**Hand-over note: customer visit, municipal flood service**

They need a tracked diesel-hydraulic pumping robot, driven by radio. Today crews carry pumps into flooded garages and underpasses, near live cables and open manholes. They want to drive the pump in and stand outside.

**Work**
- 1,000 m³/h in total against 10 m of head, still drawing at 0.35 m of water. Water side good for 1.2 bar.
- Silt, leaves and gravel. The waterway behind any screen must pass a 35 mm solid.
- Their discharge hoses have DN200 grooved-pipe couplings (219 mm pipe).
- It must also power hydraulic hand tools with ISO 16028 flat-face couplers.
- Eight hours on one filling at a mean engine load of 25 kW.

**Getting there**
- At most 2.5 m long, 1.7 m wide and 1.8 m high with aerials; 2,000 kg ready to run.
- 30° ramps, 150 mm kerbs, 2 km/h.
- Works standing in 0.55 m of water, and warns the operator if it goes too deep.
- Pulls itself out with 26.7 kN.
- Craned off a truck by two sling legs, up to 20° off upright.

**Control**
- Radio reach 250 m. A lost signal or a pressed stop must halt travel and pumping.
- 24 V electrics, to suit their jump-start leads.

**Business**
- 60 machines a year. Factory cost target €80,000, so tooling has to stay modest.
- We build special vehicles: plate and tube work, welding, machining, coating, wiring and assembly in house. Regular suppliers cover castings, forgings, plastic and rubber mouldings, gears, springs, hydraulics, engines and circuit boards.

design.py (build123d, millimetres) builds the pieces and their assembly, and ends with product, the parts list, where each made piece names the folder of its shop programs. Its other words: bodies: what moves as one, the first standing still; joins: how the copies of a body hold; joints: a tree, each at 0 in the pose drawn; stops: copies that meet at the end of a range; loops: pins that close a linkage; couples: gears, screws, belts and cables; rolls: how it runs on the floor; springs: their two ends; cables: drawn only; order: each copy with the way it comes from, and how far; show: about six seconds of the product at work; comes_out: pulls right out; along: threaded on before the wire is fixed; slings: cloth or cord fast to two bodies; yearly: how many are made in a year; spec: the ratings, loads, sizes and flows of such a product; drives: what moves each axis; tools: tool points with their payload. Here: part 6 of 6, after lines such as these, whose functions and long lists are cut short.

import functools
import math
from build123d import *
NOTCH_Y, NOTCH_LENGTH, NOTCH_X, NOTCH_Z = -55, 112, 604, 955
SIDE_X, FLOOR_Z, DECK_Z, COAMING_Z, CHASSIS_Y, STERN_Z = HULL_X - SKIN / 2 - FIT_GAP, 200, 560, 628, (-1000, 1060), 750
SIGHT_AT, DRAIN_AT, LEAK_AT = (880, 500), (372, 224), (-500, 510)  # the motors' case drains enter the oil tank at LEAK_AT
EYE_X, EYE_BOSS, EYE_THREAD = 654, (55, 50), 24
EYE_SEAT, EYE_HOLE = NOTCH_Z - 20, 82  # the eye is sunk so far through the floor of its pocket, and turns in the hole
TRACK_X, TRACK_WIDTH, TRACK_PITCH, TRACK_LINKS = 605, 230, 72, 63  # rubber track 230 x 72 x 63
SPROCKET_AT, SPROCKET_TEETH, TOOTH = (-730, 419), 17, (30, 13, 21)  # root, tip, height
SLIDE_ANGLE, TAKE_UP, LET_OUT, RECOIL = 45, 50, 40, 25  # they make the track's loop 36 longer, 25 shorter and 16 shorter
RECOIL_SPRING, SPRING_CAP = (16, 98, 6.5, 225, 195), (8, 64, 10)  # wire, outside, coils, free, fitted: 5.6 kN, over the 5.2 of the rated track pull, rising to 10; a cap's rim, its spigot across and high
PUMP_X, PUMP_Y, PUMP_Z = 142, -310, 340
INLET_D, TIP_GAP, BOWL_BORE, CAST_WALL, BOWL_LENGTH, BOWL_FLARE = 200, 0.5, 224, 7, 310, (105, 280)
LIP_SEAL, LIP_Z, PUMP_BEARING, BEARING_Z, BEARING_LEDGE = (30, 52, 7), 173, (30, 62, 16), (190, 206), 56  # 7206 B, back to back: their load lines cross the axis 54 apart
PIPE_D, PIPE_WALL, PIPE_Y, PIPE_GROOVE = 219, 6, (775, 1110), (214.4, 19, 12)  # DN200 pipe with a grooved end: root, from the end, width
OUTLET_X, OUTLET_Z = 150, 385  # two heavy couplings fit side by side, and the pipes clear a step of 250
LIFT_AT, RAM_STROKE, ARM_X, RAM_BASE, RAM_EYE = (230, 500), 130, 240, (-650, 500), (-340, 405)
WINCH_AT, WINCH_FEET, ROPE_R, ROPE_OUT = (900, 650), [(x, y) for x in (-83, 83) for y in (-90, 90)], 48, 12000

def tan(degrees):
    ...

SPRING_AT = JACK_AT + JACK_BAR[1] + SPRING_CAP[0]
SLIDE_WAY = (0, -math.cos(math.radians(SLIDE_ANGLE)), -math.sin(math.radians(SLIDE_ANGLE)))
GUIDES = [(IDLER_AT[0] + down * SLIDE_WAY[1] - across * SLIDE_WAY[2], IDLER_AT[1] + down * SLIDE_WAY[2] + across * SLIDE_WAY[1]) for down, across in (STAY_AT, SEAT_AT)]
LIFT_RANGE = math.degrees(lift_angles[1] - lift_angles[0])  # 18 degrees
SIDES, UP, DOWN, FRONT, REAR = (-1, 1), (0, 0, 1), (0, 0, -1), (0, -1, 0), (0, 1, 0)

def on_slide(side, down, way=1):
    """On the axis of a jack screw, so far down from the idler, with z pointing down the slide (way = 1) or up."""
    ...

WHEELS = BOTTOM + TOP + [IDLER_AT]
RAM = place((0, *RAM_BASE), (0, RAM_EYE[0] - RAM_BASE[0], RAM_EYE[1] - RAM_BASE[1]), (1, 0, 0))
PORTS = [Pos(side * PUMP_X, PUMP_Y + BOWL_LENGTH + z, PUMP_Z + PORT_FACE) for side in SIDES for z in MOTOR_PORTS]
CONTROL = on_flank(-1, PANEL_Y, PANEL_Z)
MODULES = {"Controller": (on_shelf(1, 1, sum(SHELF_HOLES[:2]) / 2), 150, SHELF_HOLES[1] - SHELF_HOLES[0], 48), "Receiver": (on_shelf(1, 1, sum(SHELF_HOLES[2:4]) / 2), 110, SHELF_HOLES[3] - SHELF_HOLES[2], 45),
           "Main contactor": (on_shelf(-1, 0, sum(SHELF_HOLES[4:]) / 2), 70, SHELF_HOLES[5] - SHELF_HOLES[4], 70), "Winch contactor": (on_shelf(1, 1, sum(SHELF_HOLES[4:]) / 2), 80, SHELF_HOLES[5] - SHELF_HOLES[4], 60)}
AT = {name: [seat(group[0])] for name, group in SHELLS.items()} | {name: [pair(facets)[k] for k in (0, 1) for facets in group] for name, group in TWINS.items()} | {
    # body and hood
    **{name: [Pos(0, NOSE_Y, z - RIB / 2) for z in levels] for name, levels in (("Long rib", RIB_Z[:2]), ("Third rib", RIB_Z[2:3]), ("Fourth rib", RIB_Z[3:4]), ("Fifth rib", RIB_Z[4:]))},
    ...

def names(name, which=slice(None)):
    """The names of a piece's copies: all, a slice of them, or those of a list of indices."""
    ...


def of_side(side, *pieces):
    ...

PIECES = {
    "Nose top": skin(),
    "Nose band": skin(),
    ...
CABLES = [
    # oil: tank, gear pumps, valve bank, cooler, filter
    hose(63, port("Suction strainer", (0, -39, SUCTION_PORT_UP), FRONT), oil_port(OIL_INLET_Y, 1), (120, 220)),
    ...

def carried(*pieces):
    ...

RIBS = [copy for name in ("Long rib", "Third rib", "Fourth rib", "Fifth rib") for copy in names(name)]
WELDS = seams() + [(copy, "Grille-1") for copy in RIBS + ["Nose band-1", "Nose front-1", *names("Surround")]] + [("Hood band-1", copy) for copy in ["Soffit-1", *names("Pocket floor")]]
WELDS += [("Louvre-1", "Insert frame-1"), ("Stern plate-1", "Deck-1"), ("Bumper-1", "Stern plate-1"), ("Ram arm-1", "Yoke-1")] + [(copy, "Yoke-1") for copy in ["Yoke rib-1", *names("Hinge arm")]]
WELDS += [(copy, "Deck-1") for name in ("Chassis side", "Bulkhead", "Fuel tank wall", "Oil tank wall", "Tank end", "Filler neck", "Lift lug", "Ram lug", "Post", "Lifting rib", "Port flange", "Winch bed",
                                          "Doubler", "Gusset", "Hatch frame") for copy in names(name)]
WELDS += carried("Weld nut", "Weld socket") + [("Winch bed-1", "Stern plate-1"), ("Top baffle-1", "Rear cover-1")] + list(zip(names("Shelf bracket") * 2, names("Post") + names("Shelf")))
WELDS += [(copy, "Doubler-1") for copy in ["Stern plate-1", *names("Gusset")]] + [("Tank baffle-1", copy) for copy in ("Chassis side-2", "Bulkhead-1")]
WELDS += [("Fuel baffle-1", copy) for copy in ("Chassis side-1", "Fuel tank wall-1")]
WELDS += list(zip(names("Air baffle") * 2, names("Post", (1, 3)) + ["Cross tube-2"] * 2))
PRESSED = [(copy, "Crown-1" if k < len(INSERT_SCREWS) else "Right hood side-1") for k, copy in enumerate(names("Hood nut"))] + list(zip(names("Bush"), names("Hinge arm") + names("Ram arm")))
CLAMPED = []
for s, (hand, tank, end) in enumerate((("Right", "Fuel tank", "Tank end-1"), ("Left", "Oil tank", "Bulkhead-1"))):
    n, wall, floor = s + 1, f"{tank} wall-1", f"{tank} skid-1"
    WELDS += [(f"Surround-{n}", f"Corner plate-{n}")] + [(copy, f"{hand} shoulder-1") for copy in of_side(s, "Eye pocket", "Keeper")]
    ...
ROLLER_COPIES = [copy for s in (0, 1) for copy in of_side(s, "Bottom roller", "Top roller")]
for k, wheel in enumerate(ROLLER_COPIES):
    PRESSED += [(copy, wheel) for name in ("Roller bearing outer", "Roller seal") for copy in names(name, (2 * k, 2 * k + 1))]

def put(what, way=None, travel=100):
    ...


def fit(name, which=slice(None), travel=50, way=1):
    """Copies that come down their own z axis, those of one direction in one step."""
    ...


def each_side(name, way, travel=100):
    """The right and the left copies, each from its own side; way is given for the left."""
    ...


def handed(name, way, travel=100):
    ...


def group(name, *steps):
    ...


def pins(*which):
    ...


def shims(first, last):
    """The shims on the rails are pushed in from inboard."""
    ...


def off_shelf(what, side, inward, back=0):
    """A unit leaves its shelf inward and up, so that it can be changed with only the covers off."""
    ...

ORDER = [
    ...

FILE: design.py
    *group("cradle", put("Yoke-1"), put(["Yoke rib-1", *names("Hinge arm")], REAR), put("Ram arm-1", FRONT), put(names("Bush", [0, 2]), (-1, 0, 0), 40), put("Bush-2", (1, 0, 0), 40),
           [{"put": [f"@pump {s + 1}"], "path": [[0, -240, 0], [side * 4, 0, 0], [0, -160, 0]]} for s, side in enumerate(SIDES)], fit("Pump screw", travel=60),
           put(["Ram barrel-1", "Ram rod-1"], FRONT), pins(3), fit("Port seal"), fit("Port plate"),
           *[put(f"@stand pipe {k + 1}", UP, 110) for k in range(len(PORTS))], fit("Pad screw"), fit("Elbow"),
           [{"put": [f"@strainer {s + 1}"], "path": [[0, -6, 0], [side * 60, 0, 0], [0, -150, 0]]} for s, side in enumerate(SIDES)], fit("Strainer screw", travel=130),
           put(names("Strainer face"), FRONT), fit("Face screw"), put("@duct 1", REAR), put("@duct 2", REAR)),
    {"put": ["@cradle"], "path": [[0, 0, -60], [0, 140, 0], [0, 0, -400]]}, *pins(0, 1, 2), *fit("Oil drain"), *fit("Oil drain nut"), *put("@outlet 1", REAR, 330), *put("@outlet 2", REAR, 330), *fit("Outlet screw"),
    {"put": ["Radiator-1"], "path": [[0, -45, 0], [0, 0, 550]]}, *fit("Radiator bolt"), *fit("Radiator screw"), *fit("Baffle seal"),
    *group("power pack", put("Engine-1"), fit("Flex coupling", travel=80), fit("Flywheel screw", travel=80), fit("Pump adapter"), fit("Adapter bolt")),
    {"put": ["@power pack"], "path": [[0, 0, 2], [0, -35, 0], [0, 0, 550]]}, *fit("Upper mount bolt"), *fit("Oil pump", travel=80), *fit("Oil pump bolt"),

    {"put": ["Valve bank-1"], "path": [[0, 0, 60], [0, -700, 0]]}, *fit("Valve bolt"), *fit("Bow wading switch"), *fit("Oil cooler"), *fit("Cooler bolt"),
    *fit("Tool coupler"), *fit("Coupler nut"), *put(["Winch frame-1", "Winch drum-1"], UP, 250), *fit("Winch bolt"), *fit("Fairlead"), *fit("Fairlead screw"), *fit("Winch hook"),
    *fit("Air cleaner"), *fit("Silencer"), *fit("Canister screw"),
    *group("body", put("Nose front-1"), put("Recess-1", (0, 1, -0.3)), put("Chin-1", (0, -1, -1)), each_side("Corner plate", (1, -1, 0)), put("Nose band-1", FRONT), each_side("Surround", (-1, 1.19, 0)),
           put("Grille-1", REAR), *[put(rib, FRONT) for rib in RIBS], put("Nose top-1", UP), each_side("Cheek", (1, 0, 0)), each_side("Undercut", (1, -1, -1)), each_side("Kite", (1, 0, 1)),
           handed("shoulder", (1, 1, 0)), each_side("Eye pocket", (1, 0, 1), 150), put(names("Keeper"), UP), fit("Keeper nut", travel=20)),
    *put("@body", FRONT, 2200), *shims(0, 10), *put(names("Body shim", slice(12, None)), DOWN, 40), *fit("Body washer", slice(0, 6)), *fit("Body screw", slice(0, 6)),
    *fit("Skirt washer", travel=15), *fit("Skirt screw", travel=32), *[step for s in (0, 1) for step in put(of_side(s, "Lifting eye", "Eye screw"), UP, 110)],
    *group("tail", put("Tail panel-1"), put("Tail top-1", UP)), *put("@tail", REAR, 400), *shims(10, 12), *fit("Body washer", slice(6, 8)), *fit("Body screw", slice(6, 8)),
    *fit("Tail washer"), *fit("Tail screw"), *fit("Filler cap"),
    off_shelf("Battery-1", -1, 72), off_shelf("Battery-2", 1, 72, 65), *fit("Battery pad"), *put(names("Battery strap"), UP, 330), *fit("Strap screw"),
    *group("control box", put("Control box-1"), fit("Gland"), fit("Driver board", travel=110), fit("Board screw", travel=110), fit("Control lid"), fit("Lid screw")), off_shelf("@control box", -1, 65),
    *[off_shelf(f"{name}-1", math.copysign(1, at.position.X), 55) for name, (at, *_) in MODULES.items()], *fit("Module screw"), *put("Tie bar-1", UP), *fit("Tie bolt"),
    *group("rear cover", put("Rear cover-1"), put("Top baffle-1", DOWN, 400), put("Cover front-1", FRONT), put("Cover back-1", REAR), each_side("Cover corner", (1, 0.5, 0.4)), fit("Whip aerial"), fit("Aerial cap"), fit("Aerial nut")),
    *put("@rear cover", UP, 300), *fit("Cover washer"), *fit("Cover screw"),
    *group("roof insert", put("Insert frame-1"), put("Louvre-1", UP), fit("Dome aerial"), fit("Dome nut")),
    *group("control plate", put("Control plate-1"), put(["Screen-1", "Screen glass-1"], Plane(CONTROL).z_dir), fit("Screen nut"), fit("Stop button", travel=60), fit("Knob", travel=60), fit("Switch nut")),
    *group("hood", put("Hood band-1"), each_side("Pocket floor", (-1, 1, 0)), each_side("Pocket wall", (-1, 2, 0)), put("Soffit-1", UP), put("Brow front-1", FRONT), handed("brow", (1, -1, 0)), handed("hood side", (1, 0, 0)),
           handed("hood return", (0, 1, 1)), put("Hood top-1", UP), put("Crown-1", UP), fit("Hood nut"), put("@roof insert", UP), fit("Insert screw"), put("@control plate", Plane(CONTROL).z_dir), fit("Panel screw"),
           *[put([f"Lamp-{n}", f"Lamp lens-{n}"], FRONT, 250) for n in (1, 2)], fit("Lamp nut", travel=20)),
    *put("@hood", UP, 400), *fit("Latch"), *fit("Latch screw"),
]

# ---------------------------------------------------------------- what moves
HANDS = ("right", "left")
ACROSS, ALONG = [1, 0, 0], [0, 1, 0]
ROLLERS = [(s, s * len(WHEELS) + k, (SIDES[s] * TRACK_X, *at)) for s in (0, 1) for k, at in enumerate(WHEELS)]
IDLERS = [(s + 1) * len(WHEELS) - 1 for s in (0, 1)]
ON_CRADLE = ("Yoke", "Yoke rib", "Hinge arm", "Ram arm", "Bush", "Bowl", "Wear ring", "Oil plug", "Seal seat", "Lip seal", "Pump bearing outer", "Bearing spacer", "Pump motor", "Motor O-ring", "Gasket", "Motor screw", "Barrel",
             "Stand pipe", "Port O-ring", "Port seal", "Port plate", "Pad screw", "Elbow", "Pump screw", "Strainer ring", "Strainer band", "Strainer rim", "Strainer face", "Face screw",
             "Strainer screw", "Duct cuff")
ON_SHAFT = ("Impeller", "Pump shaft", "Seal head", "Pump bearing inner", "Shaft nut", "Impeller key", "Coupling key", "Impeller washer", "Impeller nut", "Coupling", "Pump motor shaft")
ON_FORK = ("Fork arm", "Jack bar", "Idler axle", "Idler sleeve", "Idler washer", "Idler bolt")
RAM_WAY = tuple(Plane(RAM).z_dir)

product = {
    "name": "Tracked diesel-hydraulic flood drainage robot",
    "yearly": 60,
    "pieces": {name: entry if "bought" in entry else {"folder": name.lower().replace(" ", "_")} | entry for name, entry in PIECES.items()},
    "bodies": {"chassis": ["Deck-1"],
               **{f"{hand} sprocket": of_side(s, "Drive hub", "Sprocket", "Sprocket bolt") for s, hand in enumerate(HANDS)},
               **{f"roller {k + 1}": [ROLLER_COPIES[k], *names("Roller bearing outer", (2 * k, 2 * k + 1)), *names("Roller seal", (2 * k, 2 * k + 1))] for _, k, _ in ROLLERS},
               **{f"{hand} fork": of_side(s, *ON_FORK) + names("Spring cap", [2 * s]) + names("Roller bearing inner", (2 * k, 2 * k + 1)) for s, (hand, k) in enumerate(zip(HANDS, IDLERS))},
               "cradle": [copy for name in ON_CRADLE for copy in names(name)] + names("Duct clamp", (0, 2)),
               **{f"{hand} impeller": of_side(s, *ON_SHAFT) for s, hand in enumerate(HANDS)},
               **{f"{hand} eye": of_side(s, "Lifting eye") for s, hand in enumerate(HANDS)},
               "ram barrel": ["Ram barrel-1"], "ram rod": ["Ram rod-1", "Pin-4", "Pin clip-4"], "winch drum": ["Winch drum-1"], "hook": ["Winch hook-1"]},
    "joins": [[*two, how] for how, some in (("weld", WELDS), ("press", PRESSED), ("clamp", CLAMPED), ("crimp", carried("Rivet nut", "Keeper nut")), ("glue", [*zip(names("Battery pad"), names("Battery strap")), ("Baffle seal-1", "Radiator-1")]),
                                                ("sew", zip(names("Duct"), names("Duct cuff")))) for two in some],
    "joints": [*[{"name": f"{hand} track", "type": "hinge", "on": "chassis", "moves": f"{hand} sprocket", "at": [side * TRACK_X, *SPROCKET_AT], "axis": ACROSS} for side, hand in zip(SIDES, HANDS)],
               *[{"name": f"{hand} recoil", "type": "slide", "on": "chassis", "moves": f"{hand} fork", "at": [side * TRACK_X, *GUIDES[1]], "axis": list(SLIDE_WAY), "range": [0, RECOIL]} for side, hand in zip(SIDES, HANDS)],
               *[{"name": f"roller {k + 1}", "type": "hinge", "on": f"{HANDS[s]} fork" if k in IDLERS else "chassis", "moves": f"roller {k + 1}", "at": list(at), "axis": ACROSS} for s, k, at in ROLLERS],
               {"name": "pump lift", "type": "hinge", "on": "chassis", "moves": "cradle", "at": [0, *LIFT_AT], "axis": ACROSS, "range": [0, LIFT_RANGE]},
               {"name": "ram swing", "type": "hinge", "on": "chassis", "moves": "ram barrel", "at": [0, *RAM_BASE], "axis": ACROSS, "range": [-25, 0]},
               {"name": "ram", "type": "slide", "on": "ram barrel", "moves": "ram rod", "at": [0, *RAM_EYE], "axis": list(RAM_WAY), "range": [0, RAM_STROKE]},
               *[{"name": f"{hand} pump", "type": "hinge", "on": "cradle", "moves": f"{hand} impeller", "at": [side * PUMP_X, PUMP_Y + BEARING_Z[1], PUMP_Z], "axis": ALONG} for side, hand in zip(SIDES, HANDS)],
               *[{"name": f"{hand} eye", "type": "hinge", "on": "chassis", "moves": f"{hand} eye", "at": [side * EYE_X, NOTCH_Y, EYE_SEAT], "axis": list(UP)} for side, hand in zip(SIDES, HANDS)],
               {"name": "winch", "type": "hinge", "on": "chassis", "moves": "winch drum", "at": [0, *WINCH_AT], "axis": ACROSS},
               {"name": "rope", "type": "slide", "on": "chassis", "moves": "hook", "at": list(AT["Winch hook"][0].position), "axis": ALONG, "range": [0, ROPE_OUT], "comes_out": True}],
    "stops": [{"joint": f"{hand} recoil", "at": at, "between": two} for s, hand in enumerate(HANDS)
              for at, two in ((0, [f"Jack bar-{s + 1}", of_side(s, "Jack nut")[1]]), (RECOIL, [f"Spring cap-{2 * s + 1}", f"Stop tube-{s + 1}"]))],
    "springs": [{"copy": f"Recoil spring-{s + 1}", "from": [f"{hand} fork", list(on_slide(SIDES[s], SPRING_AT).position)],
                 "to": ["chassis", list(on_slide(SIDES[s], SPRING_AT + RECOIL_SPRING[4]).position)]} for s, hand in enumerate(HANDS)],
    "loops": [{"between": ["ram rod", "cradle"], "at": [0, *RAM_EYE], "axis": ACROSS}],
    "couples": [{"follows": f"roller {k + 1}", "drive": f"{HANDS[s]} track", "between": [ROLLER_COPIES[k], f"Sprocket-{s + 1}"], "belt": f"Track-{s + 1}"} for s, k, _ in ROLLERS],
    "rolls": {"along": list(FRONT), "wheels": [[f"{hand} track", f"Sprocket-{s + 1}"] for s, hand in enumerate(HANDS)]},
    "slings": [[copy, "chassis", "cradle"] for copy in names("Duct")],  # the rubber-coated fabric hoses buckle like bellows as the pumps dip
    # Tracks: 18 cm3 x 37 at 180 bar is 1900 N m before losses; 23 L/min gives 2.5 km/h. Pumps: 35 cm3 at 174 bar and 98 L/min. Winch: 26.7 kN on the first layer.
    # Ram: 80 bar on the rod's side lifts with 7 kN; 50 bar on the piston presses down with 6.3 kN on a lever of 258 to 517. With the cradle's weight that is 1860 N m at the least,
    # against the 1450 with which the water's thrust at 1.2 bar swings both pumps up; a strainer that meets a stone takes 6.5 kN.
    "drives": [*[{"joint": f"{hand} track", "by": [f"Drive case-{s + 1}", f"Drive hub-{s + 1}"], "rated": 1500, "peak": 1700, "speed": 204, "brake": True} for s, hand in enumerate(HANDS)],
               {"joint": "ram", "by": ["Ram barrel-1", "Ram rod-1"], "rated": 7000, "peak": 7000, "speed": 26, "brake": True},
               *[{"joint": f"{hand} pump", "by": [f"Pump motor-{s + 1}", f"Pump motor shaft-{s + 1}"], "rated": 90, "peak": 95, "speed": 16800} for s, hand in enumerate(HANDS)],
               {"joint": "winch", "by": ["Winch frame-1", "Winch drum-1"], "rated": 900, "peak": 950, "speed": 60, "brake": True}],
    "tools": [{"on": "Yoke-1", "at": [0, PUMP_Y + BOWL_LENGTH / 2, PUMP_Z], "payload_kg": 50}],  # the water in both pumps
    # Rails. Battery: 24 V from two 12 V 100 Ah blocks in series, behind a 250 A fuse; the 55 A alternator's lead has a 70 A fuse; 0 V runs by the engine block to the main contactor's earth stud.
    # Ahead of the main contactor, 20 A fuse: driver board J1, 13.2 A, whose cable also brings back the stop loop for the contactor's coil.
    # Behind it: starter 170 A peak, winch contactor 190 A peak, cooler fan 8.3 A on a 15 A fuse, switched by the controller; 12 mm leads of 35 mm2, 10 mm of 25 mm2, 8 mm of 10 mm2.
    # Logic 24 V, 5 A fuse F2, then the stop button and the power knob in series on J6: the controller (J4), and from it receiver, screen with mode knob,
    # engine ECU on CAN, fuel and oil level sensors, both wading switches, winch contactor coils, both aerials. With the knob off nothing draws current.
    # Stop loop: behind button and knob, the receiver's stop contact (J5) and the controller's watchdog relay (J4) lie in series with the coils of K1 and the main contactor.
    # Switched 24 V, 15 A fuse F1 and stop relay K1: the high-side switches Q1 to Q10, each with a 3 A fuse, feed the valve coils (J2, 1.1 A each: two for each track, two for the ram, one for each pump
    # and tool outlet), Q11 the engine's run input (J3), Q12 both lamps (J7, J8). Every load returns to 0 V, so a chafed wire only blows its fuse. The controller reads the valve outputs and the rail
    # back (J9), and drops K1 if one is live unasked. Button, knob, the radio's stop, a lost signal or the controller cuts all of it, and the winch's current: the engine stops, the valves centre, and the springs close
    # both track brakes, which the travel pressure opens. The controller comes up again with every output off, and waits for the operator.
    # Oil at 2600 rpm, reliefs at 200 bar for 180 across the motors: each 40 cm3 gear pump gives 98 L/min to its own water pump (71 kW for both), or at 1300 rpm 49 to its tool outlet's regulator;
    # the 20 cm3 one gives 49 L/min, of which the regulator takes 2 for the ram and the divider gives 23 to each track. All four motors drain straight into the tank.
    # Hose ends, the plugs on the hood's cables, edge guards and the clips along the way aren't drawn
    "cables": CABLES,
    "order": ORDER,
    "show": [{"move": {"roll": 900}, "seconds": 2}, {"move": {"ram": RAM_STROKE}, "seconds": 1.2}, {"light": True, "seconds": 0.3},
             {"move": {"right pump": -1440, "left pump": -1440}, "seconds": 1.5, "steady": True}, {"move": {"ram": 0, "winch": -90, "rope": math.pi / 2 * (ROPE_R + 4)}, "seconds": 1.2}],
    "spec": {"size": [1500, 2220, None], "grams": 1595000, "volts": 24,  # the mass as drawn leaves out 118 kg of fuel and oil
             "run_hours": 8,
             "flows": [{"of": "water", "bar": 1.2, "in": [side * PUMP_X + 70, PUMP_Y + 12, PUMP_Z], "out": [side * OUTLET_X, PIPE_Y[1] - 10, OUTLET_Z], "bore": 35} for side in SIDES],
             "loads": [{"on": "Winch frame-1", "newtons": 26700, "way": list(REAR), "at": [0, WINCH_AT[0], WINCH_AT[1] + ROPE_R]}, {"on": "Fairlead-1", "newtons": 26700, "way": list(FRONT)},
                       *[{"in": copy, "bar": bar} for name, bar in (("Barrel", 1.2), ("Stand pipe", 200)) for copy in names(name)],
                       {"on": "Strainer rim-1", "newtons": 6500, "way": list(UP)}, {"on": "Oil tank skid-1", "newtons": 8500, "way": list(UP), "at": [DRAIN_AT[0], 0, FLOOR_Z]},
                       # slung wet from a spreader, or by two legs of 2 m or more, which stand 20 degrees off upright at most and clear the hood
                       *[{"on": copy, "newtons": 9500, "way": [-side * tan(20), 0, 1]} for side, copy in zip(SIDES, names("Lifting eye"))]]},
}
